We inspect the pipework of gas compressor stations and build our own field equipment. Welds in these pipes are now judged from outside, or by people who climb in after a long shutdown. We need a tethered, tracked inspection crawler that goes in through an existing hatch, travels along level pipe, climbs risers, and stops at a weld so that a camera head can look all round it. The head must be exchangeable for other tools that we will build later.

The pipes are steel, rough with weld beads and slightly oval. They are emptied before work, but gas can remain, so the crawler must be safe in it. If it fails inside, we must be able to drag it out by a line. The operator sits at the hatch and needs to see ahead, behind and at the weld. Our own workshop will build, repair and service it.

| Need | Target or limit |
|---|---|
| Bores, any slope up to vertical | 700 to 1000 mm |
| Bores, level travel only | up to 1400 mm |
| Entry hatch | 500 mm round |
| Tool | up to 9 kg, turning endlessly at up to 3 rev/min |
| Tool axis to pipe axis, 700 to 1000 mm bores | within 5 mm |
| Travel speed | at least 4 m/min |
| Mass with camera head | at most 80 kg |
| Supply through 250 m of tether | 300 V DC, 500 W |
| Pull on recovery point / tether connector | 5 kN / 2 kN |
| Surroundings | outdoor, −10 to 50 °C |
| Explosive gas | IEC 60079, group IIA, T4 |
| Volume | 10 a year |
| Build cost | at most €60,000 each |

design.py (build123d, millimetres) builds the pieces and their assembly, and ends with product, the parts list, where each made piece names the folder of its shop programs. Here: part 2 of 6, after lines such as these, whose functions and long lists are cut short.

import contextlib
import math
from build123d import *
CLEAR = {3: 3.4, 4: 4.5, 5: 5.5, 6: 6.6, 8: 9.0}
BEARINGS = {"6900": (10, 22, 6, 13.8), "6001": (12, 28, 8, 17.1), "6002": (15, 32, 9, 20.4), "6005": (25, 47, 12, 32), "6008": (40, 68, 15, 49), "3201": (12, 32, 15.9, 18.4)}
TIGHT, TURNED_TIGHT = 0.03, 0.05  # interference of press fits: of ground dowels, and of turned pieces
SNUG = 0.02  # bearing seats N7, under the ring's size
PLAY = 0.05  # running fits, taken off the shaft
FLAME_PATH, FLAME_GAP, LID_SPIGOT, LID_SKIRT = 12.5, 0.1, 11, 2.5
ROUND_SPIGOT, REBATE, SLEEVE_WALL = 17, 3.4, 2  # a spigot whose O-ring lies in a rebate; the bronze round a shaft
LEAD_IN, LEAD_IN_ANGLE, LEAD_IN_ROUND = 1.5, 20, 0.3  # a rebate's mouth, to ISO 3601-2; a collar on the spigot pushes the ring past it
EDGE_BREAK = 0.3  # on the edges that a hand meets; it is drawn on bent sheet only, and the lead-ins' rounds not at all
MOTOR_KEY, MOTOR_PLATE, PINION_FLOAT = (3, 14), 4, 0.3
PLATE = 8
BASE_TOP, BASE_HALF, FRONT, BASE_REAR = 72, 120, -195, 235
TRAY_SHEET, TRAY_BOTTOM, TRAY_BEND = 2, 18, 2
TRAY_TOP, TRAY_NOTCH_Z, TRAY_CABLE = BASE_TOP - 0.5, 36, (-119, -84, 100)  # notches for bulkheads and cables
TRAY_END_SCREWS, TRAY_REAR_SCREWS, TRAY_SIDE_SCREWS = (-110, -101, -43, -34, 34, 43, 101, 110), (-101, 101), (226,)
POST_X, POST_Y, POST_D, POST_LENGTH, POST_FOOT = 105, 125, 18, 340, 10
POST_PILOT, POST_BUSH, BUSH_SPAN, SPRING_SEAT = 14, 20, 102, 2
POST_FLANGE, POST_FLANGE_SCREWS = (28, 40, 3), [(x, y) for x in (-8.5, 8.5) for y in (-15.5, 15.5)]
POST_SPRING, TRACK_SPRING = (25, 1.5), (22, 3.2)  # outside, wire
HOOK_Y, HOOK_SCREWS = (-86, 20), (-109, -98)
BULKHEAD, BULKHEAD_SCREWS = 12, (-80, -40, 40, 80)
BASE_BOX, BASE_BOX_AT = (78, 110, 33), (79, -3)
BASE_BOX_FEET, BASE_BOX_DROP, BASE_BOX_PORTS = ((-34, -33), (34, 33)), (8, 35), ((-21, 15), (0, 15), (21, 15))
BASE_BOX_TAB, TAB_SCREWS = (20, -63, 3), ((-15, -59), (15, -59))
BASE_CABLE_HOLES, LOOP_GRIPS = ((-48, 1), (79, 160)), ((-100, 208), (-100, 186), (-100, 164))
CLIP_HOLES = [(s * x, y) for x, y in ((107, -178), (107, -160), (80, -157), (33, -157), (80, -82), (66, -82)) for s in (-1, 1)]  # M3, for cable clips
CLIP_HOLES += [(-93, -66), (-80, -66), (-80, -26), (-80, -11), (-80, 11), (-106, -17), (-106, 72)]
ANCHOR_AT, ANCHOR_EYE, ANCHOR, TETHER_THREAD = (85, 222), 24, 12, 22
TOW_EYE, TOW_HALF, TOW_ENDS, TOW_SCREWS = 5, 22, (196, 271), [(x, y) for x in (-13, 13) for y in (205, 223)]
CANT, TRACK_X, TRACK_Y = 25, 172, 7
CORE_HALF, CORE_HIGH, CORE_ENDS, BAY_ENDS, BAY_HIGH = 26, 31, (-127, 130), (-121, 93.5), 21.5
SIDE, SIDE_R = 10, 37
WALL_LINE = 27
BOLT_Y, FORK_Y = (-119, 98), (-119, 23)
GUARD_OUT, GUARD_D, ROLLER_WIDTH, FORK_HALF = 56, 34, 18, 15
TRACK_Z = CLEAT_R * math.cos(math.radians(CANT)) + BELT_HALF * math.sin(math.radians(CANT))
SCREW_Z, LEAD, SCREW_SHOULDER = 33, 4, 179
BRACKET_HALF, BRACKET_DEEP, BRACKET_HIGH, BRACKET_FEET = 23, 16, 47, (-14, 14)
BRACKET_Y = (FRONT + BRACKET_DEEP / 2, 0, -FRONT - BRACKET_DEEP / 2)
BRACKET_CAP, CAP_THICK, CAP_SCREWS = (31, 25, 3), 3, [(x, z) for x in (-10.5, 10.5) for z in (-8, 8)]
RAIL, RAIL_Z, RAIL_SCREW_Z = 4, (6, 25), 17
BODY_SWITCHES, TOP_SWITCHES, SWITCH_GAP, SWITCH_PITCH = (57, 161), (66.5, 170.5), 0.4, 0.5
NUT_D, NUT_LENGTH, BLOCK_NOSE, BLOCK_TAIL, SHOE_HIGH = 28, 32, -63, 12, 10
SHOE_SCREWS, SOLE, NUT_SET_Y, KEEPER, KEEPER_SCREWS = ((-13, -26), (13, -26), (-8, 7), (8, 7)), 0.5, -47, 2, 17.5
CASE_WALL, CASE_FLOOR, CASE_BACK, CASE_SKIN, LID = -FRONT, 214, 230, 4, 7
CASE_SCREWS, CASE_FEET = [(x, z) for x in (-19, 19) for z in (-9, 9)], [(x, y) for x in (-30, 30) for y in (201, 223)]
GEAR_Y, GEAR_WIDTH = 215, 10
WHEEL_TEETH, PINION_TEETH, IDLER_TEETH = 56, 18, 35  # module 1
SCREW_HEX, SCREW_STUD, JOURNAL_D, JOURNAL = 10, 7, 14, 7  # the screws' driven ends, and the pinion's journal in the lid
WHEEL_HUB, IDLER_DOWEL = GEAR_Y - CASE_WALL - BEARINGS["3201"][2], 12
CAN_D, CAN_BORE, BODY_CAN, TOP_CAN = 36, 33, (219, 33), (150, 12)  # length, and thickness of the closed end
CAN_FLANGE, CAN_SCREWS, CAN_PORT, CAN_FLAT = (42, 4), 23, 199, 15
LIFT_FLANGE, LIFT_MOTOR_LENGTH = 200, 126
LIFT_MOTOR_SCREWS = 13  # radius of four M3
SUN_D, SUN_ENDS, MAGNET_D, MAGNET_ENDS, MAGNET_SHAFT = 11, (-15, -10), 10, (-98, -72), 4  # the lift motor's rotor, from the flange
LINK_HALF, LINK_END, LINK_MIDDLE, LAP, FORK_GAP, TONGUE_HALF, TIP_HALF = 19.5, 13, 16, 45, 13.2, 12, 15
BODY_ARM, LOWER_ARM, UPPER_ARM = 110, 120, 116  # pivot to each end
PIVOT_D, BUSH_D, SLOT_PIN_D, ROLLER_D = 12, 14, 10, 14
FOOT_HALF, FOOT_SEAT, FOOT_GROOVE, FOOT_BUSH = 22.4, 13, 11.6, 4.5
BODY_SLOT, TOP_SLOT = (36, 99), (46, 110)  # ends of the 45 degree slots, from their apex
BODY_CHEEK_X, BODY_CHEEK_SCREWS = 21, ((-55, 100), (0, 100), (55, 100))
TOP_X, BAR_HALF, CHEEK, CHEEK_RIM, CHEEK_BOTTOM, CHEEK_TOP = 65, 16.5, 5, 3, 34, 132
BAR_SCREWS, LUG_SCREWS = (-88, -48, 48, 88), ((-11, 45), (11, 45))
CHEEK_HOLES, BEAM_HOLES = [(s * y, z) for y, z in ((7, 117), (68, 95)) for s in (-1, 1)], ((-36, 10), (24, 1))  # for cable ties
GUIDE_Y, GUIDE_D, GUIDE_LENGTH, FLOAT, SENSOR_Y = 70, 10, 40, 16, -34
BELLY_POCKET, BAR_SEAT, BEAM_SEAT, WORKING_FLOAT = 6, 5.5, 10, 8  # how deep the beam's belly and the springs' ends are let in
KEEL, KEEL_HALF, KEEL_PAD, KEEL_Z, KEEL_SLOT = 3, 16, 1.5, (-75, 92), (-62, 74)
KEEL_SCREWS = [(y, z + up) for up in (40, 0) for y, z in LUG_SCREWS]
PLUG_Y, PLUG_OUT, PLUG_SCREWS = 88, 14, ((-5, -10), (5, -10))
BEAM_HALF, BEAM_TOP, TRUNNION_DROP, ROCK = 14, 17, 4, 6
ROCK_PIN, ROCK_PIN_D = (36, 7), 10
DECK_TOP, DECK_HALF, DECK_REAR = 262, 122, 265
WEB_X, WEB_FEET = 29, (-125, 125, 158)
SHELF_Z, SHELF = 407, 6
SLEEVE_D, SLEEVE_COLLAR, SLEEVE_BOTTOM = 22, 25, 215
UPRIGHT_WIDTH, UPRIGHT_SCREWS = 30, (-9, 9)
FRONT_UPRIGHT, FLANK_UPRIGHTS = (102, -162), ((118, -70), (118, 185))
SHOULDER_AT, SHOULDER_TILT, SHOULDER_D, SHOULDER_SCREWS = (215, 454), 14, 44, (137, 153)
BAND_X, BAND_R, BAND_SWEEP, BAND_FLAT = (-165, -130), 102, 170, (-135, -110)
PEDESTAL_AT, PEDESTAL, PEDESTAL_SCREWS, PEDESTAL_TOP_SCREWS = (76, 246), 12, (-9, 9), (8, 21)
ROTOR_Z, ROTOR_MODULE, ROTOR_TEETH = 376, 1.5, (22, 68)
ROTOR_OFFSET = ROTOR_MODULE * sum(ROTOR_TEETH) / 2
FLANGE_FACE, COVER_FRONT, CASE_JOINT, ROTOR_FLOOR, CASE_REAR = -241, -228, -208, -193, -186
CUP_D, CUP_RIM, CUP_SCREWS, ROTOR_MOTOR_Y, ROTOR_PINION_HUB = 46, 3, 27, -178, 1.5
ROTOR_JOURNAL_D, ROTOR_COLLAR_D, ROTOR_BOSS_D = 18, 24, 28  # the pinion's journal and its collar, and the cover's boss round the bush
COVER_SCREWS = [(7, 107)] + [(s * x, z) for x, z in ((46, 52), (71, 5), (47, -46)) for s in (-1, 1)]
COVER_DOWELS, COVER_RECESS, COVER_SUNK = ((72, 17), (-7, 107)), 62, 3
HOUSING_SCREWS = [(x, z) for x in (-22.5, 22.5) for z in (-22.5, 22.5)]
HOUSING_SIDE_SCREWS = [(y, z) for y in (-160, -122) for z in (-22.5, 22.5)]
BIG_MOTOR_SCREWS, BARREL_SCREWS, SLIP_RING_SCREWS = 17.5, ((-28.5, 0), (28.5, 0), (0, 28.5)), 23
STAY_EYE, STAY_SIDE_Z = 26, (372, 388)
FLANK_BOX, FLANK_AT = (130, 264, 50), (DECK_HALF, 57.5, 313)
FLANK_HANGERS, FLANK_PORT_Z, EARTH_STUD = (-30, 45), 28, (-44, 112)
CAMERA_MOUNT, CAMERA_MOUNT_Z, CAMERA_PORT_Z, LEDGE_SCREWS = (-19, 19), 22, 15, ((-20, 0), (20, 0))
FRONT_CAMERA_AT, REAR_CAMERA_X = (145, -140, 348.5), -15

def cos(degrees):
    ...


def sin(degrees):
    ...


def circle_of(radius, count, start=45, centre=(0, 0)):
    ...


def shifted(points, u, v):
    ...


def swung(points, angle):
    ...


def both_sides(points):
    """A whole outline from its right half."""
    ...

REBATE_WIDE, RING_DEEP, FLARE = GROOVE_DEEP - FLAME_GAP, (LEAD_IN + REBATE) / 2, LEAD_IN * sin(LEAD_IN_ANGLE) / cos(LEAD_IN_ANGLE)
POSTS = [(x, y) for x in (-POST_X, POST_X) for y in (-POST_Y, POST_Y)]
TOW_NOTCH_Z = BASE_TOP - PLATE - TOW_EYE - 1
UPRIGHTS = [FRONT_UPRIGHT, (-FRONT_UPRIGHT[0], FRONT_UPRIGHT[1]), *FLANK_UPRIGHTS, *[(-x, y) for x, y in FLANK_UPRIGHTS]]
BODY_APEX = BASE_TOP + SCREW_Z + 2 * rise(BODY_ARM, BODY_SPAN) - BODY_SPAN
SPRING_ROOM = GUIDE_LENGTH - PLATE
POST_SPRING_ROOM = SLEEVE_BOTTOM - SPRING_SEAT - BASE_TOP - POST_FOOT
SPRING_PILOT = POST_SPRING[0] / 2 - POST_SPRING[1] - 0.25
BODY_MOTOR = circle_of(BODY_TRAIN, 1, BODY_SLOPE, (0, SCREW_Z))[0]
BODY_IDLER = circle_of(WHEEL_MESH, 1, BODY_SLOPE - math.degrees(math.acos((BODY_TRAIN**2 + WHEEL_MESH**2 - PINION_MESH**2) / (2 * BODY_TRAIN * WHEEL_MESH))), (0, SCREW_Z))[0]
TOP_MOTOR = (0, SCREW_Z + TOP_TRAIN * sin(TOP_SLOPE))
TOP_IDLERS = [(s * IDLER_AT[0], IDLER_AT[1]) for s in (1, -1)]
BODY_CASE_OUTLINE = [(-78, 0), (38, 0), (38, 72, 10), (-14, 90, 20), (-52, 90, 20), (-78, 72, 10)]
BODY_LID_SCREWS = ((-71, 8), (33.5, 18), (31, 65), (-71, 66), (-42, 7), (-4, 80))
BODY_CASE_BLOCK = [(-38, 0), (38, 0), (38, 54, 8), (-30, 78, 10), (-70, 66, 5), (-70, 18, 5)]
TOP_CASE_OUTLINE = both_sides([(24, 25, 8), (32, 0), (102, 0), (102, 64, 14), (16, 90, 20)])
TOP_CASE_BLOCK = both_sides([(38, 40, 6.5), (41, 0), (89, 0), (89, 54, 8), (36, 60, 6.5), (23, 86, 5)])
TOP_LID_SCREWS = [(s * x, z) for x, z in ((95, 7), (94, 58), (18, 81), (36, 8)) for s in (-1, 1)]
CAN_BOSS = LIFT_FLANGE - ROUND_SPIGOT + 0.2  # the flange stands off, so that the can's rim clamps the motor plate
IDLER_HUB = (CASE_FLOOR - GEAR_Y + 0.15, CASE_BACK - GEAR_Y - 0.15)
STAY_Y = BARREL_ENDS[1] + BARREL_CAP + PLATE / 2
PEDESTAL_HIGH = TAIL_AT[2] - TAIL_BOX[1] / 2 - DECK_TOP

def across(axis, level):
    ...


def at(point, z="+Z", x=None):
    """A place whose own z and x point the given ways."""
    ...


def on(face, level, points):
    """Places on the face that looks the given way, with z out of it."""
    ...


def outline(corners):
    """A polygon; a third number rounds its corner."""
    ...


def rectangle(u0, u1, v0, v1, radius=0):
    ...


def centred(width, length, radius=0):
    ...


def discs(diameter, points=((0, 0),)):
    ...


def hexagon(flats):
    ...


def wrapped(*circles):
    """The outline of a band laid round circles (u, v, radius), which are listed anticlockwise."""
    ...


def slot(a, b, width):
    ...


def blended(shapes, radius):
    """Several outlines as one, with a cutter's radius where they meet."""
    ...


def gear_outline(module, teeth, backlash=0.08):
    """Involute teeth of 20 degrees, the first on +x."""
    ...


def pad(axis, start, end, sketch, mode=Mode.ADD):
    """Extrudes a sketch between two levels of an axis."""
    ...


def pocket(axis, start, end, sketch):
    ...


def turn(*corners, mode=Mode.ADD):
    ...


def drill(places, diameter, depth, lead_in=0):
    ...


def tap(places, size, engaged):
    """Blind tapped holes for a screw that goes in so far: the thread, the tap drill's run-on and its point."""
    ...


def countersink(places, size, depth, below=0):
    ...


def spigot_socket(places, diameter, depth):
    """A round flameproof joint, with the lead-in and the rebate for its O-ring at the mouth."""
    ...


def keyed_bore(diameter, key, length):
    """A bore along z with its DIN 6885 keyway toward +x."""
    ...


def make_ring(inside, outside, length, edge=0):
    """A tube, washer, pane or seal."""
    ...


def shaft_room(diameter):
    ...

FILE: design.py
def crowned_roller(diameter):
    half = ROLLER_WIDTH / 2
    with BuildPart() as part:
        revolve(Plane.XZ * outline([(5, -half), (diameter / 2, -half, 6), (diameter / 2, half, 6), (5.4, half), (5, half - 0.4)]), Axis.Z)
    return part.part


def make_guard_roller():
    return crowned_roller(GUARD_D)


def make_shoulder_roller():
    return crowned_roller(SHOULDER_D)


# ---------------------------------------------------------------- base
def on_track(x, z):
    """A point of the right track's cross-section, in the product's x and z."""
    return shifted(swung([(x, z)], CANT), TRACK_X, TRACK_Z)[0]


def make_base_plate():
    """z = 0 is its top."""
    half, front, rear = BASE_HALF - TRAY_SHEET, FRONT + TRAY_SHEET, BASE_REAR - TRAY_SHEET
    with BuildPart() as part:
        pad("Z", -PLATE, 0, rectangle(-half, half, front, rear, 1))
        top = lambda points: on("+Z", 0, points)
        drill(top(POSTS), POST_PILOT, PLATE, 0.5)
        drill(top(TOW_SCREWS), 6, PLATE)
        drill(top(CLIP_HOLES + shifted(TAB_SCREWS, *BASE_BOX_AT) + [p for post in POSTS for p in shifted(POST_FLANGE_SCREWS, *post)]), 3, PLATE)
        drill(top([(x, y) for x in BRACKET_FEET for y in BRACKET_Y] + CASE_FEET), CLEAR[5], PLATE)
        drill(top(LOOP_GRIPS), 12, PLATE)
        drill(top([(ANCHOR_AT[0] + x, ANCHOR_AT[1]) for x in BRACKET_FEET]), CLEAR[6], PLATE)
        drill(top([(x, y) for x in HOOK_SCREWS for y in HOOK_Y] + shifted(BASE_BOX_FEET, *BASE_BOX_AT)), CLEAR[4], PLATE)
        countersink(top([(x, y + TRACK_Y) for x in BULKHEAD_SCREWS for y in BOLT_Y]), 5, PLATE)
        drill(top(shifted([BASE_BOX_DROP], *BASE_BOX_AT)), 26, PLATE)
        drill(top(BASE_CABLE_HOLES), 18, PLATE)
        tap(on("-Y", front, [(x, -PLATE / 2) for x in TRAY_END_SCREWS]), 3, 6)
        tap(on("+Y", rear, [(x, -PLATE / 2) for x in TRAY_REAR_SCREWS]), 3, 6)
        for face, level in (("+X", half), ("-X", -half)):
            tap(on(face, level, [(y, -PLATE / 2) for y in TRAY_SIDE_SCREWS]), 3, 6)
    return part.part


def break_edges(sheet, thickness):
    """Chamfers the cut edges of a bent sheet on both its sides, but for the short ones in its reliefs."""
    skins = [face for face in sheet.faces() if face.area > face.outer_wire().length * thickness / 2]
    edges = [edge for face in skins for edge in face.edges()]
    chamfer([edge for edge in edges if edge.length > 2 * thickness and sum(edge.is_same(other) for other in edges) == 1], EDGE_BREAK)


def make_base_tray():
    """One sheet, folded up on four sides."""
    t, r = TRAY_SHEET, TRAY_BEND
    edge = t + r
    flange = lambda out, s: outline([(out - s * edge, TRAY_BOTTOM), (out, TRAY_BOTTOM, edge), (out, TRAY_TOP), (out - s * t, TRAY_TOP), (out - s * t, TRAY_BOTTOM + t, r), (out - s * edge, TRAY_BOTTOM + t)])
    with BuildPart() as part:
        pad("Z", TRAY_BOTTOM, TRAY_BOTTOM + t, rectangle(edge - BASE_HALF, BASE_HALF - edge, FRONT + edge, BASE_REAR - edge))
        for s, end in ((-1, FRONT), (1, BASE_REAR)):
            pad("Y", FRONT + edge + t, BASE_REAR - edge - t, flange(s * BASE_HALF, s))
            pad("X", edge + t - BASE_HALF, BASE_HALF - edge - t, flange(end, s))
            pad("Y", end, end - s * t, rectangle(-BASE_HALF, BASE_HALF, TRAY_BOTTOM + edge + t, TRAY_TOP))
            pad("X", s * BASE_HALF, s * (BASE_HALF - t), rectangle(FRONT + t + 0.4, BASE_REAR - t - 0.4, TRAY_BOTTOM + edge + t, TRAY_TOP))
        pocket("Y", BASE_REAR - t, BASE_REAR, rectangle(-TOW_HALF - 1, TOW_HALF + 1, TOW_NOTCH_Z, BASE_TOP))
        for s in (-1, 1):
            pocket("X", s * TRAY_CABLE[2], s * BASE_HALF, rectangle(*TRAY_CABLE[:2], 0, BASE_TOP))
        for y in BOLT_Y:
            pocket("X", -BASE_HALF, BASE_HALF, rectangle(y + TRACK_Y - 7, y + TRACK_Y + 7, TRAY_NOTCH_Z, BASE_TOP))
        break_edges(part, t)
        line = BASE_TOP - PLATE / 2
        drill(on("-Y", FRONT, [(x, line) for x in TRAY_END_SCREWS]), CLEAR[3], t)
        drill(on("+Y", BASE_REAR, [(x, line) for x in TRAY_REAR_SCREWS]), CLEAR[3], t)
        pocket("X", -BASE_HALF, BASE_HALF, discs(CLEAR[3], [(y, line) for y in TRAY_SIDE_SCREWS]))
    return part.part


def make_bulkhead():
    """Its slanted ends set the cant of the lower tracks."""
    face, under = -CORE_HALF - SIDE, BASE_TOP - PLATE
    with BuildPart() as part:
        pad("Y", -BULKHEAD / 2, BULKHEAD / 2, outline(both_sides([(BASE_HALF + 2, TRAY_NOTCH_Z + 2, 8.5), (*on_track(face - 18, -33), 2), on_track(face, -33), on_track(face, 33), (BASE_HALF + 2, under, 8.5)])))
        pocket("Y", -BULKHEAD / 2, BULKHEAD / 2, discs(40, [(s * POST_X, under + 14) for s in (-1, 1)]))  # room for the posts' washers
        for s in (-1, 1):
            tap([at((s * x, 0, z), (s * cos(CANT), 0, sin(CANT))) for x, z in (on_track(face, -WALL_LINE), on_track(face, WALL_LINE))], 5, 8)
        tap(on("+Z", under, [(x, 0) for x in BULKHEAD_SCREWS]), 5, 8)
    return part.part


def make_cable_hook():
    """Keeps the cable loop off the left track when the deck is down."""
    with BuildPart() as part:
        pad("Y", -PLATE / 2, PLATE / 2, outline([(-114, 0), (-93, 0), (-93, 31, 3), (-124, 55, 3), (-152, 55, 1), (-114, 23, 5.5)]))
        pad("Y", -PLATE / 2 - 6, 0, rectangle(-114, -93, 0, 3))
        tap(on("-Z", 0, [(x, 0) for x in HOOK_SCREWS]), 4, 8)
    return part.part


def make_guide_post():
    """Its pilot stands in a reamed hole of the base plate."""
    pilot, end = (POST_PILOT - TIGHT) / 2, 1 - PLATE
    with BuildPart() as part:
        turn((0, end), (pilot, end, 0.5), (pilot, 0), (POST_D / 2, 0, 0.5), (POST_D / 2, POST_LENGTH, 1.5), (0, POST_LENGTH))
        tap(on("-Z", end, [(0, 0)]), 8, 17)
    return part.part


def make_post_foot():
    """Pressed on the post and screwed to the plate: it widens the footing and seats the spring."""
    with BuildPart() as part:
        pad("Z", 0, POST_FLANGE[2], centred(*POST_FLANGE[:2], 3))
        pad("Z", 0, POST_FOOT, discs(POST_FLANGE[0] - 1))
        pad("Z", 0, POST_FOOT + 3, discs(2 * SPRING_PILOT))
        drill(on("+Z", POST_FOOT + 3, [(0, 0)]), POST_D - TURNED_TIGHT, POST_FOOT + 3, 0.5)
        drill(on("+Z", POST_FLANGE[2], POST_FLANGE_SCREWS), CLEAR[3], POST_FLANGE[2])
    return part.part


def make_spring_seat():
    """Under the post's sleeve, which is no wider than the spring's bore."""
    inside, outside = POST_D / 2 + 0.25, POST_SPRING[0] / 2 + 0.5
    with BuildPart() as part:
        turn((inside, -3), (SPRING_PILOT, -3, 0.5), (SPRING_PILOT, 0), (outside, 0), (outside, SPRING_SEAT, 0.5), (inside, SPRING_SEAT))
    return part.part


def make_post_spring():
    """Shot-peened: over the lift's whole stroke it gives 1 to 37 N, with 710 MPa at most in its coils."""
    return make_ring(POST_SPRING[0] - 2 * POST_SPRING[1], POST_SPRING[0], POST_SPRING_ROOM)


def make_tether_anchor():
    """Holds the tether's connector."""
    with BuildPart() as part:
        pad("Y", -ANCHOR / 2, ANCHOR / 2, outline(both_sides([(21, 0), (21, 40, 12)])))
        drill(on("+Y", ANCHOR / 2, [(0, ANCHOR_EYE)]), TETHER_THREAD, ANCHOR)
        tap(on("-Z", 0, [(x, 0) for x in BRACKET_FEET]), 6, 8)
    return part.part


def make_tow_eye():
    """On the centre line, for the shackle of the tether's strain member and for the hoist. A dead crawler, its tracks braked and
    pressed on the wall with 4.3 kN in all, skids at 2.6 kN."""
    with BuildPart() as part:
        pad("Z", -TOW_EYE, 0, outline(both_sides([(TOW_HALF, TOW_ENDS[0], 3), (TOW_HALF, TOW_ENDS[1], 18)])))
        drill(on("+Z", 0, [(0, TOW_ENDS[1] - 19)]), 16, TOW_EYE)
        drill(on("+Z", 0, TOW_SCREWS), CLEAR[6], TOW_EYE)
    return part.part


# ---------------------------------------------------------------- screw drives
def bracket_holes(x, y):
    """Two screws from below, and one each side for the rails."""
    tap(on("-Z", 0, [(x + foot, y) for foot in BRACKET_FEET]), 5, 8)
    for face, s in (("+X", 1), ("-X", -1)):
        tap(on(face, x + s * BRACKET_HALF, [(y, RAIL_SCREW_Z)]), 4, 8)


def make_screw_bracket():
    half = BRACKET_DEEP / 2
    with BuildPart() as part:
        pad("Y", -half, half, outline(both_sides([(BRACKET_HALF, 0), (BRACKET_HALF, BRACKET_HIGH, 1.5)])))
        drill(on("+Y", half, [(0, SCREW_Z)]), 16, BRACKET_DEEP)
        drill(on("+Y", half, [(0, SCREW_Z)]), BEARINGS["6900"][1], BEARINGS["6900"][2] + 0.5, 0.5)  # seat H7, in which the bearing floats
        pocket("Y", -half, CAP_THICK - half, round_mouth(BRACKET_CAP, 0.3).moved(Pos(0, SCREW_Z)))
        tap(on("-Y", CAP_THICK - half, shifted(CAP_SCREWS, 0, SCREW_Z)), 3, 5)
        bracket_holes(0, 0)
    return part.part


def make_middle_bracket():
    """Steadies the rails; the screw passes it freely."""
    half = BRACKET_DEEP / 2
    with BuildPart() as part:
        pad("Y", -half, half, outline(both_sides([(BRACKET_HALF, 0), (BRACKET_HALF, BRACKET_HIGH - 2, 1.5)])))
        drill(on("+Y", half, [(0, SCREW_Z)]), 17, BRACKET_DEEP)
        bracket_holes(0, 0)
    return part.part


def make_rear_bracket():
    """Carries the gear case, and closes the seat of the screw's fixed bearing."""
    half = BRACKET_DEEP / 2
    with BuildPart() as part:
        pad("Y", -half, half, outline(both_sides([(BRACKET_HALF, 0), (BRACKET_HALF, BRACKET_HIGH + 4, 1.5)])))
        drill(on("+Y", half, [(0, SCREW_Z)]), 24, BRACKET_DEEP)
        tap(on("+Y", half, shifted(CASE_SCREWS, 0, SCREW_Z)), 4, 11)
        bracket_holes(0, 0)
    return part.part


def make_bracket_cap(opening=0):
    """It lies flush in the bracket's face."""
    with BuildPart() as part:
        pad("Z", 0, CAP_THICK, centred(*BRACKET_CAP))
        countersink(on("+Z", CAP_THICK, CAP_SCREWS), 3, CAP_THICK)
        if opening:
            drill(on("+Z", CAP_THICK, [(0, 0)]), opening, CAP_THICK)
    return part.part


def make_open_bracket_cap():
    return make_bracket_cap(14)


def make_rail():
    with BuildPart() as part:
        pad("X", 0, RAIL, rectangle(FRONT + 1, -FRONT - 1, *RAIL_Z, 1))
        countersink(on("+X", RAIL, [(y, RAIL_SCREW_Z) for y in BRACKET_Y]), 4, RAIL)
        drill(on("+X", RAIL, [(y, RAIL_SCREW_Z) for y in BODY_SWITCHES + TOP_SWITCHES]), 5, RAIL)  # one rail serves both lifts
    return part.part


def make_lead_screw():
    """Rolled Tr16x4 (ISO 2901), right hand in front and left hand behind. The front bearing floats in its bracket. Behind, a nut clamps wheel and
    fixed bearing against the thread's end: at the peak of 33 N m the hexagon bears 180 MPa of shear, and the journal 97, with 67 of bending."""
    seat, end, front = GEAR_Y - WHEEL_HUB - 0.2, GEAR_Y + GEAR_WIDTH - 0.2, BEARINGS["6900"][0] / 2
    thread = lambda stop: [(6, 12), (8, 14)] + [(r, z + dz) for z in range(56, stop, LEAD) for r, dz in ((8, 0.7), (6, 1.3), (6, 2.7), (8, 3.3))]  # rings for the helix
    fore = [*thread(172), (8, SCREW_SHOULDER - 0.5), (6.5, SCREW_SHOULDER - 0.5), (6.5, SCREW_SHOULDER), (front, SCREW_SHOULDER)]
    with BuildPart() as part:
        turn((0, FRONT + CAP_THICK + 1), (front, FRONT + CAP_THICK + 1, 0.5), *[(r, -z) for r, z in reversed(fore)], *thread(192), (8, CASE_WALL), (6, CASE_WALL), (6, seat), (4, seat),
             (4, end + SCREW_STUD, 0.6), (0, end + SCREW_STUD))
        pad("Z", seat, end, hexagon(SCREW_HEX - PLAY))
    return part.part


def make_key(width, length):
    """DIN 6885 A; it stands on x = 0 and lies along z."""
    with BuildPart() as part:
        pad("X", 0, width, slot((0, width / 2), (0, length - width / 2), width))
    return part.part


def make_lead_nut():
    """A round bronze nut with a flat for its set screw; its thread is drawn as a plain bore"""
    with BuildPart() as part:
        turn((8.05, 0), (NUT_D / 2, 0, 0.5), (NUT_D / 2, NUT_LENGTH, 0.5), (8.05, NUT_LENGTH))
        pocket("Z", 10, 22, rectangle(-8, 8, NUT_D / 2 - 1, NUT_D))
    return part.part


def make_nut_block():
    """The origin is where the link's foot pins meet the screw."""
    low = SHOE_HIGH - SCREW_Z
    with BuildPart() as part:
        pad("Y", BLOCK_NOSE, -20, outline(both_sides([(LINK_HALF, low), (LINK_HALF, 10), (10.5, 19)])))
        pad("Y", -20, BLOCK_TAIL, rectangle(-13, 13, low, 13))
        drill(on("-Y", BLOCK_NOSE, [(0, 0)]), 17, BLOCK_TAIL - BLOCK_NOSE)
        drill(on("-Y", BLOCK_NOSE, [(0, 0)]), NUT_D, NUT_LENGTH, 0.5)
        drill(on("+X", 13, [(0, 0)]), BUSH_D, 26)
        tap(on("-Y", BLOCK_NOSE, circle_of(KEEPER_SCREWS, 4)), 3, 6)
        drill(on("+Z", 19, [(0, NUT_SET_Y)]), 5, 8)
        tap(on("-Z", low, SHOE_SCREWS), 4, 7)
    return part.part


def make_nut_keeper():
    """Keeps the nut in its block when the scissor is pulled, as when the crawler hangs by its deck."""
    holes = circle_of(KEEPER_SCREWS, 4)
    with BuildPart() as part:
        pad("Z", 0, KEEPER, blended([discs(33), *[discs(7.4, [p]) for p in holes]], 2))
        drill(on("+Z", KEEPER, [(0, 0)]), 20, KEEPER)
        drill(on("+Z", KEEPER, holes), CLEAR[3], KEEPER)
    return part.part


def make_nut_shoe():
    """Runs between the rails, and hooks under them when the top track's pull lifts a foot, with 2.5 kN at most: 1 kN on each of the two screws under the pins."""
    with BuildPart() as part:
        pad("Z", SOLE, RAIL_Z[0] - 0.4, rectangle(-BRACKET_HALF - RAIL, BRACKET_HALF + RAIL, BLOCK_NOSE, BLOCK_TAIL))
        pad("Z", 1, SHOE_HIGH, rectangle(0.15 - BRACKET_HALF, BRACKET_HALF - 0.15, BLOCK_NOSE, BLOCK_TAIL))
        pocket("Z", 3, SHOE_HIGH, rectangle(-16, 16, BLOCK_NOSE + 4, -33, 6.5))
        countersink(on("-Z", SOLE, SHOE_SCREWS), 4, SHOE_HIGH, below=1 - SOLE)
    return part.part


def make_shoe_sole():
    """Bonded on by its bronze back."""
    with BuildPart() as part:
        pad("Z", PLAY, SOLE, rectangle(-25, 25, BLOCK_NOSE, BLOCK_TAIL))
    return part.part


def can_flange(centre=(0, 0)):
    return centred(CAN_FLANGE[0], CAN_FLANGE[0], 4.5).moved(Pos(*centre))


def gear_case(shape, block, room, screws, motor, idlers, lid_screws):
    """A lift's gear case. It holds the screws' sealed fixed bearings, and its wall is the flameproof end shield of the motor's can."""
    seat = LIFT_FLANGE + MOTOR_PLATE
    pad("Y", CASE_FLOOR - CASE_SKIN, CASE_BACK, outline(shape))
    pad("Y", CASE_WALL, CASE_FLOOR, outline(block))
    pad("Y", CAN_BOSS, CASE_WALL, can_flange(motor))
    pocket("Y", CASE_FLOOR, CASE_BACK, room)
    for x in screws:
        drill(on("-Y", CASE_WALL, [(x, SCREW_Z)]), 26, CASE_FLOOR - CASE_WALL)
        drill(on("-Y", CASE_WALL, [(x, SCREW_Z)]), BEARINGS["3201"][1] - SNUG, BEARINGS["3201"][2], 0.5)  # seat N7
        countersink(on("+Y", CASE_FLOOR, shifted(CASE_SCREWS, x, SCREW_Z)), 4, CASE_FLOOR - CASE_WALL)
    spigot_socket(on("-Y", CAN_BOSS, [motor]), CAN_D, seat - CAN_BOSS)
    drill(on("-Y", seat, [motor]), 8 + 2 * SLEEVE_WALL, CASE_FLOOR - seat)
    drill(on("-Y", seat, circle_of(LIFT_MOTOR_SCREWS, 2, 0, motor)), 4 - TIGHT, 6.8)
    tap(on("-Y", CAN_BOSS, circle_of(CAN_SCREWS, 4, 45, motor)), 3, 6)
    tap(on("+Y", CASE_BACK, lid_screws), 3, 5)
    drill(on("+Y", CASE_FLOOR, idlers), 8 - TIGHT, IDLER_DOWEL + 1)


def make_body_gear_case():
    """Screwed to the base plate: the top track's pull gives the screw up to 4.1 kN of thrust, which is 2.8 kN on the foremost or hindmost screws."""
    with BuildPart() as part:
        gear_case(BODY_CASE_OUTLINE, BODY_CASE_BLOCK, wrapped((*BODY_MOTOR, 18.5), (0, SCREW_Z, 30), (*BODY_IDLER, 20)), [0], BODY_MOTOR, [BODY_IDLER], BODY_LID_SCREWS)
        tap(on("-Z", 0, CASE_FEET), 5, 8)
    return part.part


def make_top_gear_case():
    rooms = [discs(60, [(s * TOP_X, SCREW_Z)]) for s in (-1, 1)] + [discs(40, [p]) for p in TOP_IDLERS] + [discs(37, [TOP_MOTOR])]
    with BuildPart() as part:
        gear_case(TOP_CASE_OUTLINE, TOP_CASE_BLOCK, blended(rooms, 3), [-TOP_X, TOP_X], TOP_MOTOR, TOP_IDLERS, TOP_LID_SCREWS)
    return part.part


def case_lid(shape, screws, motor, idlers, wheels):
    """Carries the outer ends of the pinion and of the idlers' dowels, which also locate it."""
    boss = GEAR_Y + GEAR_WIDTH + 0.5
    with BuildPart() as part:
        pad("Y", CASE_BACK, CASE_BACK + LID, outline(shape))
        pad("Y", boss, CASE_BACK, discs(JOURNAL_D + 9, [motor]))
        drill(on("-Y", boss, [motor]), JOURNAL_D + 2, JOURNAL + 1, 0.3)
        drill(on("-Y", CASE_BACK, idlers), 8 + TIGHT, 5, 0.5)
        pocket("Y", CASE_BACK, CASE_BACK + 4, discs(56, [(x, SCREW_Z) for x in wheels]))
        drill(on("+Y", CASE_BACK + LID, screws), CLEAR[3], LID)
    return part.part


def make_body_gear_lid():
    return case_lid(BODY_CASE_OUTLINE, BODY_LID_SCREWS, BODY_MOTOR, [BODY_IDLER], [0])


def make_top_gear_lid():
    return case_lid(TOP_CASE_OUTLINE, TOP_LID_SCREWS, TOP_MOTOR, TOP_IDLERS, [-TOP_X, TOP_X])


def make_screw_wheel():
    with BuildPart() as part:
        pad("Z", 0, GEAR_WIDTH, gear_outline(1, WHEEL_TEETH))
        pad("Z", -WHEEL_HUB, 0, discs(BEARINGS["3201"][3]))
        pocket("Z", -WHEEL_HUB, GEAR_WIDTH, hexagon(SCREW_HEX))
        drill(on("+Z", GEAR_WIDTH, circle_of(17, 6, 30)), 12, GEAR_WIDTH)
    return part.part

def make_lift_pinion():
    """Its journal runs in the lid, so that it doesn't overhang the gearhead."""
    r, end = (JOURNAL_D - PLAY) / 2, GEAR_WIDTH + JOURNAL
    with BuildPart() as part:
        pad("Z", 0, GEAR_WIDTH, gear_outline(1, PINION_TEETH))
        turn((0, GEAR_WIDTH), (r, GEAR_WIDTH), (r, end, 0.4), (0, end))
        keyed_bore(8, MOTOR_KEY[0], end)
    return part.part


def make_rotor_pinion():
    """Its journal runs in the rotor's cover."""
    r, collar, hub = (ROTOR_JOURNAL_D - PLAY) / 2, ROTOR_COLLAR_D / 2, GEAR_WIDTH + ROTOR_PINION_HUB
    with BuildPart() as part:
        pad("Z", 0, GEAR_WIDTH, gear_outline(ROTOR_MODULE, ROTOR_TEETH[0]))
        turn((0, GEAR_WIDTH), (collar, GEAR_WIDTH), (collar, hub), (r, hub), (r, hub + JOURNAL, 0.4), (0, hub + JOURNAL))
        keyed_bore(10, MOTOR_KEY[0], hub + JOURNAL)
    return part.part


def make_idler_gear():
    """Its bush runs on a dowel between the case's floor and its lid."""
    low, high = IDLER_HUB
    with BuildPart() as part:
        pad("Z", 0, GEAR_WIDTH, gear_outline(1, IDLER_TEETH))
        pad("Z", low, high, discs(16))
        drill(on("+Z", high, [(0, 0)]), 10, high - low, 0.3)
    return part.part


def make_lift_gearmotor():
    """Planetary gearhead 32, brushless motor 30 and encoder; z = 0 is its flange."""
    with BuildPart() as part:
        turn((4.1, 2), (8, 2), (8, 0), (16, 0, 0.5), (16, -55, 1), (13, -55), (13, -57), (15, -57), (15, -115, 1), (12, -115), (12, -LIFT_MOTOR_LENGTH, 1), (0, -LIFT_MOTOR_LENGTH), *shaft_room(8))
        drill(on("+Z", 0, circle_of(LIFT_MOTOR_SCREWS, 4)), 3, 8)
        pocket("Z", MAGNET_ENDS[1], SUN_ENDS[0], discs(MAGNET_SHAFT + PLAY))
        for diameter, (low, high) in ((MAGNET_D, MAGNET_ENDS), (SUN_D, SUN_ENDS)):
            pocket("Z", low - PLAY, high + PLAY, discs(diameter + 1))
    return part.part


def make_lift_gearmotor_rotor():
    """The motor's magnet and the gearhead's sun on one shaft; the planets and teeth are left out"""
    with BuildPart() as part:
        pad("Z", *MAGNET_ENDS, discs(MAGNET_D))
        pad("Z", MAGNET_ENDS[1], SUN_ENDS[0], discs(MAGNET_SHAFT))
        pad("Z", *SUN_ENDS, discs(SUN_D))
    return part.part


def make_motor_plate():
    """On the gearhead, clamped by the can's rim."""
    r = (CAN_D - PLAY) / 2
    with BuildPart() as part:
        turn((8, 0, 0.3), (r, 0), (r, MOTOR_PLATE, 0.4), (8, MOTOR_PLATE))
        countersink(on("+Z", MOTOR_PLATE, circle_of(LIFT_MOTOR_SCREWS, 4)), 3, MOTOR_PLATE)
        drill(on("+Z", MOTOR_PLATE, circle_of(LIFT_MOTOR_SCREWS, 2, 0)), 4.1, MOTOR_PLATE)
    return part.part


def make_can_plug():
    """Shuts the way that is drilled to the gland; z = 0 lies on the can's end."""
    with BuildPart() as part:
        turn((0, -12), (6, -12, 0.8), (6, -2.5), (4.9, -2.5), (4.9, 0), (CAN_D / 2, 0), (CAN_D / 2, 3, 1), (0, 3))
    return part.part


def can_section(length, end, flange=0):
    """With the radius of a flange, the section as it leaves the lathe."""
    r, spigot, back, corner = CAN_D / 2, CAN_D / 2 - FLAME_GAP, ROUND_SPIGOT + CAN_FLANGE[1], length - end
    collar = LIFT_FLANGE - CAN_BOSS - LEAD_IN
    shoulder = [(flange, ROUND_SPIGOT), (flange, back), (r, back)] if flange else [(r, ROUND_SPIGOT)]
    return [(CAN_BORE / 2, 0), (spigot - 0.4, 0), (spigot, 0.4), (spigot, collar), (spigot + REBATE_WIDE, collar), (spigot + REBATE_WIDE, ROUND_SPIGOT), *shoulder,
            (r, length), (6, length), (6, corner), (CAN_BORE / 2, corner)]


def motor_can(length, end):
    """Turned from the solid, with a spigot for the gear case and a flange for four screws, which bear 250 N each at 10 bar."""
    back = ROUND_SPIGOT + CAN_FLANGE[1]
    turn(*can_section(length, end))
    pad("Z", ROUND_SPIGOT, back, can_flange() - discs(CAN_BORE))
    drill(on("+Z", back, circle_of(CAN_SCREWS, 4)), CLEAR[3], CAN_FLANGE[1])


def make_body_motor_can():
    """Its gland stands on a spot face underneath, in 9 mm of full thread."""
    with BuildPart() as part:
        motor_can(*BODY_CAN)
        drill(on("-Y", -CAN_D / 2, [(0, CAN_PORT)]), 20, CAN_D / 2 - CAN_FLAT)
        tap(on("-Y", -CAN_FLAT, [(0, CAN_PORT)]), 12, CAN_FLAT + 3.5)
    return part.part


def make_top_motor_can():
    """Its gland stands in its end."""
    with BuildPart() as part:
        motor_can(*TOP_CAN)
    return part.part


# ---------------------------------------------------------------- scissors
def link_blank(arm, half):
    """A link along y about its middle pivot, halved there so that two alike cross."""
    pad("X", -half, half, wrapped((-arm, 0, LINK_END), (0, 0, LINK_MIDDLE), (arm, 0, LINK_END), (0, 0, LINK_MIDDLE)))
    pocket("Z", -LINK_MIDDLE, LINK_MIDDLE, rectangle(-2 * half, 1, -LAP, LAP, 6.5))
    drill(on("+X", half, [(0, 0)]), BUSH_D, half)


def link_fork(start, end):
    pocket("Z", -LINK_MIDDLE, LINK_MIDDLE, rectangle(-FORK_GAP, FORK_GAP, start, end, 6.5))


def link_foot(arm, deep):
    """The fork over a nut block, its cheeks thickened for the pins, each of which has a set screw."""
    pad("X", -FOOT_HALF, FOOT_HALF, discs(2 * LINK_END - 0.6, [(-arm, 0)]))
    link_fork(-arm - 30, -arm + deep)
    drill(on("+X", FOOT_HALF, [(-arm, 0)]), FOOT_SEAT, 2 * FOOT_HALF)
    drill(on("+Z", LINK_MIDDLE, foot_screws(arm)), 4, LINK_MIDDLE)


def foot_screws(arm):
    return [(s * (FOOT_HALF + FORK_GAP) / 2, -arm) for s in (-1, 1)]


def make_body_link():
    with BuildPart() as part:
        link_blank(BODY_ARM, LINK_HALF)
        link_foot(BODY_ARM, 51)
        drill(on("+X", LINK_HALF, [(BODY_ARM, 0)]), SLOT_PIN_D - TIGHT, 2 * LINK_HALF)
    return part.part


def make_lower_link():
    with BuildPart() as part:
        link_blank(LOWER_ARM, LINK_HALF)
        link_foot(LOWER_ARM, 55)
        link_fork(LOWER_ARM - 38, LOWER_ARM + 30)
        drill(on("+X", LINK_HALF, [(LOWER_ARM, 0)]), PIVOT_D, 2 * LINK_HALF)
    return part.part


def plug_seat():
    """On the sloping underside of an upper link."""
    taper = math.degrees(math.asin((LINK_MIDDLE - LINK_END) / UPPER_ARM))
    return Rot(taper, 0, 0) * at((0, PLUG_Y, -LINK_MIDDLE), "-Z", "-X")


def make_upper_link():
    with BuildPart() as part:
        link_blank(UPPER_ARM, TIP_HALF)
        for s in (-1, 1):
            pocket("Z", -LINK_MIDDLE, LINK_MIDDLE, rectangle(*sorted((s * TONGUE_HALF, s * 30)), -UPPER_ARM - 30, UPPER_ARM - 24, 6.5))
        drill(on("+X", TIP_HALF, [(-UPPER_ARM, 0)]), BUSH_D, 2 * TIP_HALF)
        drill(on("+X", TIP_HALF, [(UPPER_ARM, 0)]), SLOT_PIN_D - TIGHT, 2 * TIP_HALF)
        tap([plug_seat() * Pos(x, y, 0) for x, y in PLUG_SCREWS], 3, 5)
    return part.part


def make_foot_pin():
    """A close fit in the link's cheek, where a set screw in its groove keeps it; its stub turns in the nut block's bush."""
    seat, stub, groove, cheek = (FOOT_SEAT - TIGHT) / 2, (PIVOT_D - PLAY) / 2, FOOT_GROOVE / 2, FOOT_HALF - FORK_GAP
    end, middle = -cheek - FOOT_BUSH - 0.1, -cheek / 2
    with BuildPart() as part:
        turn((0, end), (stub, end, 0.3), (stub, -cheek), (seat, 0.5 - cheek), (seat, middle - 2.1), (groove, middle - 2.1), (groove, middle + 2.1), (seat, middle + 2.1), (seat, 0), (7.7, 0), (7.7, 2, 0.8), (0, 2))
    return part.part


def make_pivot_pin(half=LINK_HALF, stub=()):
    end = 3 - 2 * half - 0.3
    with BuildPart() as part:
        turn((0, end), ((PIVOT_D - PLAY) / 2, end, 0.5), ((PIVOT_D - PLAY) / 2, 0), (12, 0), (12, 2.5, 0.8), *(stub or [(0, 2.5)]))
        tap(on("-Z", end, [(0, 0)]), 4, 6.5)
    return part.part


def make_short_pivot_pin():
    """The stub on its head runs in the keel's slot."""
    reach = BAR_HALF + CHEEK + KEEL_PAD + KEEL + 0.5 - TONGUE_HALF
    return make_pivot_pin(TONGUE_HALF, [(SLOT_PIN_D / 2, 2.5), (SLOT_PIN_D / 2, reach, 0.5), (0, reach)])


def make_pivot_cap():
    with BuildPart() as part:
        turn((0, -3), ((PIVOT_D - PLAY) / 2, -3, 0.3), ((PIVOT_D - PLAY) / 2, 0), (12, 0), (12, 2.5, 0.8), (0, 2.5))
        countersink(on("+Z", 2.5, [(0, 0)]), 4, 5.5)
    return part.part


def make_flanged_bush():
    with BuildPart() as part:
        turn((PIVOT_D / 2, -11), (BUSH_D / 2, -11, 0.3), (BUSH_D / 2, 0), (10, 0), (10, 0.95), (PIVOT_D / 2, 0.95))
    return part.part


def make_slot_roller():
    """Its flange lies between link and cheek, which keeps it on the pin."""
    inside = (SLOT_PIN_D + TIGHT) / 2
    with BuildPart() as part:
        turn((inside, 0), (9, 0), (9, 1), (ROLLER_D / 2 - PLAY, 1), (ROLLER_D / 2 - PLAY, 9, 0.5), (inside, 9, 0.3))
    return part.part


def v_slots(ends, width):
    return Sketch([slot((s * ends[0], ends[0]), (s * ends[1], ends[1]), width) for s in (-1, 1)])


def make_body_lift_cheek():
    """The rollers run down its V as the scissor closes, which adds to the lift. The origin is the V's apex."""
    with BuildPart() as part:
        pad("X", 0, PLATE, outline(both_sides([(41, 22, 4), (114, 95, 4), (114, 113, 4)])))
        pocket("X", 0, PLATE, v_slots(BODY_SLOT, ROLLER_D))
        pocket("X", 0, 2, rectangle(-16, 16, 0, 70, 8))  # room for the pivot's cap
        drill(on("+X", PLATE, BODY_CHEEK_SCREWS), 5, PLATE)
    return part.part


def top_cheek():
    pad("X", 0, CHEEK, outline(both_sides([(53, CHEEK_BOTTOM, 4), (128, 109, 5), (115, CHEEK_TOP, 2)])))
    pad("X", CHEEK, CHEEK + CHEEK_RIM, v_slots(TOP_SLOT, 22))
    pocket("X", 0, CHEEK + CHEEK_RIM, v_slots(TOP_SLOT, ROLLER_D))
    countersink(on("+X", CHEEK, [(y, CHEEK_TOP - PLATE / 2 - 0.5) for y in BAR_SCREWS]), 3, CHEEK)
    drill(on("+X", CHEEK, CHEEK_HOLES), CLEAR[3], CHEEK)


def make_top_lift_cheek():
    with BuildPart() as part:
        top_cheek()
        drill(on("+X", CHEEK, LUG_SCREWS), 3, CHEEK)
    return part.part


def make_keel_cheek():
    """Carries the keel, and is notched for the stub that runs in it."""
    seat = CHEEK + KEEL_PAD
    with BuildPart() as part:
        top_cheek()
        pad("X", CHEEK, seat, rectangle(-KEEL_HALF, KEEL_HALF, CHEEK_BOTTOM, KEEL_Z[1]))
        pocket("X", 0, seat, slot((0, 0), (0, KEEL_SLOT[1]), 13))
        drill(on("+X", seat, KEEL_SCREWS), 3, seat)
    return part.part


def make_keel():
    """On its two rollers alone a housing could swing."""
    with BuildPart() as part:
        pad("X", 0, KEEL, rectangle(-KEEL_HALF, KEEL_HALF, *KEEL_Z, 5))
        pocket("X", 0, KEEL, slot((0, KEEL_SLOT[0]), (0, KEEL_SLOT[1]), SLOT_PIN_D + 0.3))
        countersink(on("+X", KEEL, KEEL_SCREWS), 3, KEEL)
    return part.part


def spring_seats():
    """Ring grooves round the guide pins."""
    outside, wire = TRACK_SPRING
    guides = [(0, -GUIDE_Y), (0, GUIDE_Y)]
    return discs(outside + 0.8, guides) - discs(outside - 2 * wire - 0.5, guides)


def make_top_bar():
    """Joins two cheeks and carries the springs; z = 0 is its top."""
    with BuildPart() as part:
        pad("Z", -PLATE, 0, centred(2 * BAR_HALF, 230))
        drill(on("+Z", 0, [(0, -GUIDE_Y), (0, GUIDE_Y)]), GUIDE_D + 2, PLATE, 0.3)
        drill(on("+Z", 0, [(0, SENSOR_Y)]), 8, PLATE)
        pocket("Z", -BAR_SEAT, 0, spring_seats())
        pocket("Z", -BELLY_POCKET, 0, centred(2 * BEAM_HALF + 1, 49, 3.2))
        for face, level in (("+X", BAR_HALF), ("-X", -BAR_HALF)):
            tap(on(face, level, [(y, -PLATE / 2 - 0.5) for y in BAR_SCREWS]), 3, 7)
    return part.part


def make_track_spring():
    return make_ring(TRACK_SPRING[0] - 2 * TRACK_SPRING[1], TRACK_SPRING[0], BAR_SEAT + SPRING_ROOM + BEAM_SEAT)


def make_lift_lug():
    """The gas spring pushes here to start the top lift out of its folded pose."""
    with BuildPart() as part:
        pad("Y", -15, 15, outline(shifted([(0, 0), (27, 0), (27, 3), (5, 6, 3.2), (5, 17, 1), (0, 17)], 0, CHEEK_BOTTOM)))
        pocket("X", 0, 1.5, rectangle(-6.5, 6.5, 0, CHEEK_TOP))  # room for the stub in the left keel
        drill(on("-X", 0, LUG_SCREWS), CLEAR[3], 6)
    return part.part


def make_data_plate():
    with BuildPart() as part:
        pad("Z", 0, 0.8, centred(58, 36, 1.5))
    return part.part


def make_rocker_beam():
    """The origin is on the trunnion's axis; the belly under it ends the springs' travel on the top bar."""
    belly = FLOAT - BELLY_POCKET + TRUNNION_DROP - SPRING_ROOM
    with BuildPart() as part:
        pad("X", -BEAM_HALF, BEAM_HALF, outline(both_sides([(18, belly, 3), (26, -3, 7), (42, -3), (56, TRUNNION_DROP, 7), (87, TRUNNION_DROP), (87, BEAM_TOP, 1.5)])))
        drill(on("+X", BEAM_HALF, [(0, 0)]), PIVOT_D, 2 * BEAM_HALF)
        drill(on("+X", BEAM_HALF, [(0, 0)]), 23, 3)
        drill(on("+X", BEAM_HALF, BEAM_HOLES), 4, 2 * BEAM_HALF)
        drill(on("+X", BEAM_HALF, [ROCK_PIN]), ROCK_PIN_D - TIGHT, 2 * BEAM_HALF)
        drill(on("+Z", BEAM_TOP, [(0, -GUIDE_Y), (0, GUIDE_Y)]), 8, BEAM_TOP - TRUNNION_DROP)
        drill(on("+Z", BEAM_TOP, [(0, 0)]), 6, 13)
        pocket("Z", TRUNNION_DROP - 1, TRUNNION_DROP + BEAM_SEAT, spring_seats())
    return part.part


def make_trunnion():
    """A set screw in its groove holds it in the beam."""
    end, r = CORE_HALF + SIDE + 0.5 - TOP_X, (PIVOT_D - PLAY) / 2
    with BuildPart() as part:
        turn((0, end), (r, end, 0.5), (r, -3.5), (5, -3.5), (5, 3.5), (r, 3.5), (r, BEAM_HALF - 3), (11, BEAM_HALF - 3), (11, BEAM_HALF + 0.5, 0.5), (0, BEAM_HALF + 0.5))
        pocket("Z", BEAM_HALF - 1, BEAM_HALF + 1, centred(2.5, 30))
    return part.part


def make_shoulder_screw():
    """10 x 40, M8, with a low head, which clears the upper link when the springs are pressed home."""
    with BuildPart() as part:
        turn((0, -GUIDE_LENGTH - 13), (4, -GUIDE_LENGTH - 13, 0.8), (4, -GUIDE_LENGTH), (GUIDE_D / 2, -GUIDE_LENGTH), (GUIDE_D / 2, 0), (7.5, 0), (7.5, 2.5, 0.6), (0, 2.5))
        pocket("Z", -1, 2.5, hexagon(5))
    return part.part


def make_force_sensor():
    """A sprung plunger that reads how far the top track's springs are pressed; z = 0 is the bar's top."""
    with BuildPart() as part:
        turn((0, -20), (4, -20), (4, 0), (5.5, 0), (5.5, 3, 0.5), (1.55, 3), (1.55, -19.2), (0, -19.2))
    return part.part


def make_plug_bracket():
    """Holds the force sensor's connector under the right upper link; z = 0 lies on the link."""
    with BuildPart() as part:
        pad("X", -9, 9, outline([(-16, 0), (4, 0), (4, 22, 1), (0, 22, 1), (0, 3, 3.2), (-16, 3)]))
        drill(on("+Y", 4, [(0, PLUG_OUT)]), 8, 4)
        drill(on("+Z", 3, PLUG_SCREWS), CLEAR[3], 3)
    return part.part


def make_sensor_plug():
    with BuildPart() as part:
        turn((0, -8), (4, -8, 0.5), (4, 0), (6.5, 0), (6.5, 10, 0.8), (5, 10), (5, 22, 1), (0, 22))
    return part.part


def make_gas_spring():
    with BuildPart() as part:
        turn((0, -85), (9, -85, 1.5), (9, 0), (8, 0), (8, SHELF, 0.5), (3.05, SHELF), (3.05, -65), (0, -65))
    return part.part


# ---------------------------------------------------------------- deck
def make_deck():
    """A ribbed plate; z = 0 is its top."""
    with BuildPart() as part:
        pad("Z", -PLATE, 0, rectangle(-DECK_HALF, DECK_HALF, FRONT, DECK_REAR, 3))
        ribs = [rectangle(s * 40 - 2, s * 40 + 2, FRONT, DECK_REAR, 1) for s in (-1, 1)] + [rectangle(-92, 92, y - 2, y + 2, 1) for y in (-172, 172)]
        pad("Z", -PLATE - 10, -PLATE, blended(ribs, 6.5))
        pocket("Z", -PLATE, 0, centred(2 * WEB_X + 1, 238, 5.5))
        pocket("Z", -PLATE, 0, centred(46, 326, 5.5))
        top = lambda points: on("+Z", 0, points)
        drill(top(POSTS), SLEEVE_D + PLAY, PLATE)
        drill(top([(s * TOP_X + x, y) for s in (-1, 1) for x in BRACKET_FEET for y in BRACKET_Y]), CLEAR[5], PLATE)
        drill(top([(s * PEDESTAL_AT[0] + x, PEDESTAL_AT[1]) for s in (-1, 1) for x in PEDESTAL_SCREWS]), CLEAR[5], PLATE)
        drill(top([(s * (WEB_X + PLATE / 2), y) for s in (-1, 1) for y in WEB_FEET] + [(x, y + dy) for x, y in UPRIGHTS for dy in UPRIGHT_SCREWS]), CLEAR[4], PLATE)
        for face, level in (("+X", DECK_HALF), ("-X", -DECK_HALF)):
            drill(on(face, level, [(s * POST_Y, -PLATE / 2) for s in (-1, 1)]), 4, 8)
    return part.part


def make_web():
    """One of the two walls that carry the body lift's cheeks, the rotor and the shelves."""
    with BuildPart() as part:
        pad("X", 0, PLATE, outline([(-132, DECK_TOP), (170, DECK_TOP), (170, SHELF_Z), (132, SHELF_Z), (110, 385, 8), (-85, 385, 8), (-107, SHELF_Z), (-178, SHELF_Z), (-178, 344, 4), (-132, 338, 6)]))
        pocket("X", 0, PLATE, Sketch([slot((y, 322), (y, 340), 20) for y in range(-99, 120, 30)]))
        drill(on("+X", PLATE, shifted(BODY_CHEEK_SCREWS, 0, BODY_APEX) + shifted(HOUSING_SIDE_SCREWS, 0, ROTOR_Z)), CLEAR[5], PLATE)
        for face, level in (("+X", PLATE), ("-X", 0)):  # sunk from both faces, so that one piece serves left and right
            countersink(on(face, level, shifted(BODY_CHEEK_SCREWS, 0, BODY_APEX)), 5, PLATE)
            countersink(on(face, level, [(STAY_Y, z) for z in STAY_SIDE_Z]), 4, PLATE)
        tap(on("-Z", DECK_TOP, [(PLATE / 2, y) for y in WEB_FEET]), 4, 8)
    return part.part


def make_shelf():
    """The right one; turned over, it is the left."""
    ear = lambda y: [(DECK_HALF + 2, y - 14, 3), (161, y - 14, 3), (161, y + 14, 3), (DECK_HALF + 2, y + 14, 3)]
    corner = FRONT_UPRIGHT[0] + PLATE / 2
    with BuildPart() as part:
        pad("Z", 0, SHELF, outline([(WEB_X + 4, -178), (corner, -178), (corner, -150), (corner - 4, -145, 2.8), (corner - 4, -POST_Y - 14, 2.8), *ear(-POST_Y)[1:], *ear(POST_Y), (DECK_HALF + 2, 201, 3), (108, 201, 3), (90, 150, 8),
                                    (90, 32, 8), (93, 24, 8), (93, -24, 8), (90, -32, 8), (90, -123, 8), (79, -134, 8), (WEB_X + 4, -134)]))
        top = lambda points: on("+Z", SHELF, points)
        drill(top([(POST_X, -POST_Y), (POST_X, POST_Y)]), SLEEVE_D + 0.3, SHELF)
        drill(top([(POST_X, 0)]), 16, SHELF)
        drill(top([(x, s * POST_Y) for x in SHOULDER_SCREWS for s in (-1, 1)]), CLEAR[5], SHELF)
        drill(top([(x, y + dy) for x, y in UPRIGHTS if x > 0 for dy in UPRIGHT_SCREWS]), CLEAR[4], SHELF)
    return part.part


def upright(heights):
    """Stands between deck and shelf, and carries a box by the holes at the given heights."""
    with BuildPart() as part:
        pad("X", -PLATE / 2, PLATE / 2, rectangle(-UPRIGHT_WIDTH / 2, UPRIGHT_WIDTH / 2, DECK_TOP, SHELF_Z))
        drill(on("+X", PLATE / 2, [(0, z) for z in heights]), CLEAR[4], PLATE)
        tap(on("-Z", DECK_TOP, [(0, y) for y in UPRIGHT_SCREWS]), 4, 8)
        tap(on("+Z", SHELF_Z, [(0, y) for y in UPRIGHT_SCREWS]), 4, 6)
    return part.part


def make_front_upright():
    return upright([FRONT_CAMERA_AT[2] + z for z in CAMERA_MOUNT])


def make_flank_upright():
    return upright([FLANK_AT[2] + z for z in FLANK_HANGERS])


def make_post_sleeve():
    """Reamed for two plain bushes, as far apart as the post reaches at full lift. The top track's greatest pull bends it with 295 MPa
    under the deck, of the tempered steel's 650; above the deck it is thicker."""
    length, r, deck = SHELF_Z + SHELF - SLEEVE_BOTTOM, SLEEVE_D / 2, DECK_TOP - SLEEVE_BOTTOM
    collar = [(r, deck), (SLEEVE_COLLAR / 2, deck), (SLEEVE_COLLAR / 2, BUSH_SPAN), (r, BUSH_SPAN + 4)]
    with BuildPart() as part:
        turn((10, 0, 0.3), (r, 0), *collar, (r, length), (9.5, length), (9.5, BUSH_SPAN + 4), (9.75, BUSH_SPAN + 4), (9.75, BUSH_SPAN + 2), (10, BUSH_SPAN + 2))
    return part.part


def make_shoulder_arm():
    """Holds a roller out toward the wall, so that the body can't lean on it in a bend."""
    gap, root = ROLLER_WIDTH / 2 + 0.3, SHELF_Z + SHELF
    fork = [(-36, -FORK_HALF, 8), (13, -FORK_HALF, 2), (13, -gap), (-26, -gap, 5.5), (-26, gap, 5.5), (13, gap), (13, FORK_HALF, 2), (-46, FORK_HALF, 6)]
    with BuildPart() as part:
        pad("Y", -14, 14, outline([(91, root), (161, root), *shifted(swung(fork, SHOULDER_TILT), *SHOULDER_AT), (91, root + 12, 2)]))
        x, z = shifted(swung([(0, FORK_HALF)], SHOULDER_TILT), *SHOULDER_AT)[0]
        drill([at((x, 0, z), (-sin(SHOULDER_TILT), 0, cos(SHOULDER_TILT)))], 8 - TIGHT, 2 * FORK_HALF)
        for s in (-1, 1):
            pocket("Y", s * 12, s * 14, rectangle(80, 158, root - 1, root + 60))
        drill(on("-Z", root, [(POST_X, 0)]), 19, 30)
        tap(on("-Z", root, [(x, 0) for x in SHOULDER_SCREWS]), 5, 10)
    return part.part


def make_cable_band():
    """The curved guard inside which the cables loop down from the deck to the base; z = 0 is the shelf's underside."""
    with BuildPart() as part:
        pad("Z", -1, 0, rectangle(*BAND_X, *BAND_FLAT))
        revolve(across("Y", BAND_FLAT[0]) * rectangle(*BAND_X, -1, 0), Axis((0, BAND_FLAT[0], -BAND_R - 1), (1, 0, 0)), BAND_SWEEP)
        break_edges(part, 1)
        drill(on("+Z", 0, [(-x, -POST_Y) for x in SHOULDER_SCREWS]), CLEAR[5], 1)
    return part.part


def make_pedestal():
    half = PEDESTAL / 2
    with BuildPart() as part:
        pad("Y", -half, half, outline(both_sides([(15, 0), (15, 18, 4), (10, 30, 8), (10, PEDESTAL_HIGH)])))
        tap(on("-Z", 0, [(x, 0) for x in PEDESTAL_SCREWS]), 5, 8)
        drill(on("+Y", half, [(0, PEDESTAL_HIGH - z) for z in PEDESTAL_TOP_SCREWS]), CLEAR[5], PEDESTAL)
    return part.part


# ---------------------------------------------------------------- rotor; turned pieces have their z along the product's y
def rotor_case_outline():
    return outline(both_sides([(20, -63, 40), (55, -53, 8), (61, -16, 12), (80, -2, 8), (80, 24, 8), (62, 32, 10), (53, 58, 20), (36, 99, 20), (19, 105, 6.5), (14, 115, 6)]))


def make_rotor_cover():
    """Carries the front bearing, the shaft's seal and the pinion's bush."""
    deep = CASE_JOINT - COVER_FRONT
    with BuildPart() as part:
        pad("Y", COVER_FRONT, CASE_JOINT, rotor_case_outline())
        pocket("Y", COVER_FRONT, COVER_FRONT + 1.5, discs(60, [(0, ROTOR_OFFSET)]))
        pocket("Y", COVER_FRONT, COVER_FRONT + 3, discs(34, [(0, ROTOR_OFFSET)]))
        pocket("Y", COVER_FRONT, COVER_FRONT + 3, rectangle(48, 60, -4.5, 4.5, 1.6).rotate(Axis.Z, COVER_RECESS))
        drill(on("+Y", CASE_JOINT, [(0, 0)]), 55, deep)
        drill(on("+Y", CASE_JOINT, [(0, 0)]), BEARINGS["6008"][1] - SNUG, BEARINGS["6008"][2], 0.5)  # seat N7
        pocket("Y", CASE_JOINT - 13, CASE_JOINT, wrapped((0, 0, 54), (0, ROTOR_OFFSET, 31)) - discs(80) - discs(ROTOR_BOSS_D, [(0, ROTOR_OFFSET)]))
        drill(on("+Y", CASE_JOINT, [(0, ROTOR_OFFSET)]), ROTOR_JOURNAL_D + 2, JOURNAL + 1, 0.3)
        drill(on("-Y", COVER_FRONT, COVER_SCREWS), CLEAR[5], deep)
        drill(on("-Y", COVER_FRONT, COVER_SCREWS), 10.5, COVER_SUNK)
        drill(on("-Y", COVER_FRONT, COVER_DOWELS), 5 + TIGHT, deep)
    return part.part


def make_rotor_gear_case():
    wall = CASE_REAR - ROTOR_FLOOR
    with BuildPart() as part:
        pad("Y", CASE_JOINT, CASE_REAR, rotor_case_outline())
        pocket("Y", CASE_JOINT, ROTOR_FLOOR, wrapped((0, 0, 54.5), (0, ROTOR_OFFSET, 34.6)))
        drill(on("-Y", ROTOR_FLOOR, [(0, 0)]), 51, wall)
        drill(on("-Y", ROTOR_FLOOR, [(0, ROTOR_OFFSET)]), 45, wall)
        countersink(on("-Y", ROTOR_FLOOR, HOUSING_SCREWS), 4, wall)
        countersink(on("-Y", ROTOR_FLOOR, shifted(BARREL_SCREWS, 0, ROTOR_OFFSET)), 4, wall)
        drill(on("-Y", CASE_JOINT, COVER_SCREWS), 5, CASE_REAR - CASE_JOINT)
        drill(on("-Y", CASE_JOINT, COVER_DOWELS), 5 - TIGHT, CASE_REAR - CASE_JOINT)
    return part.part
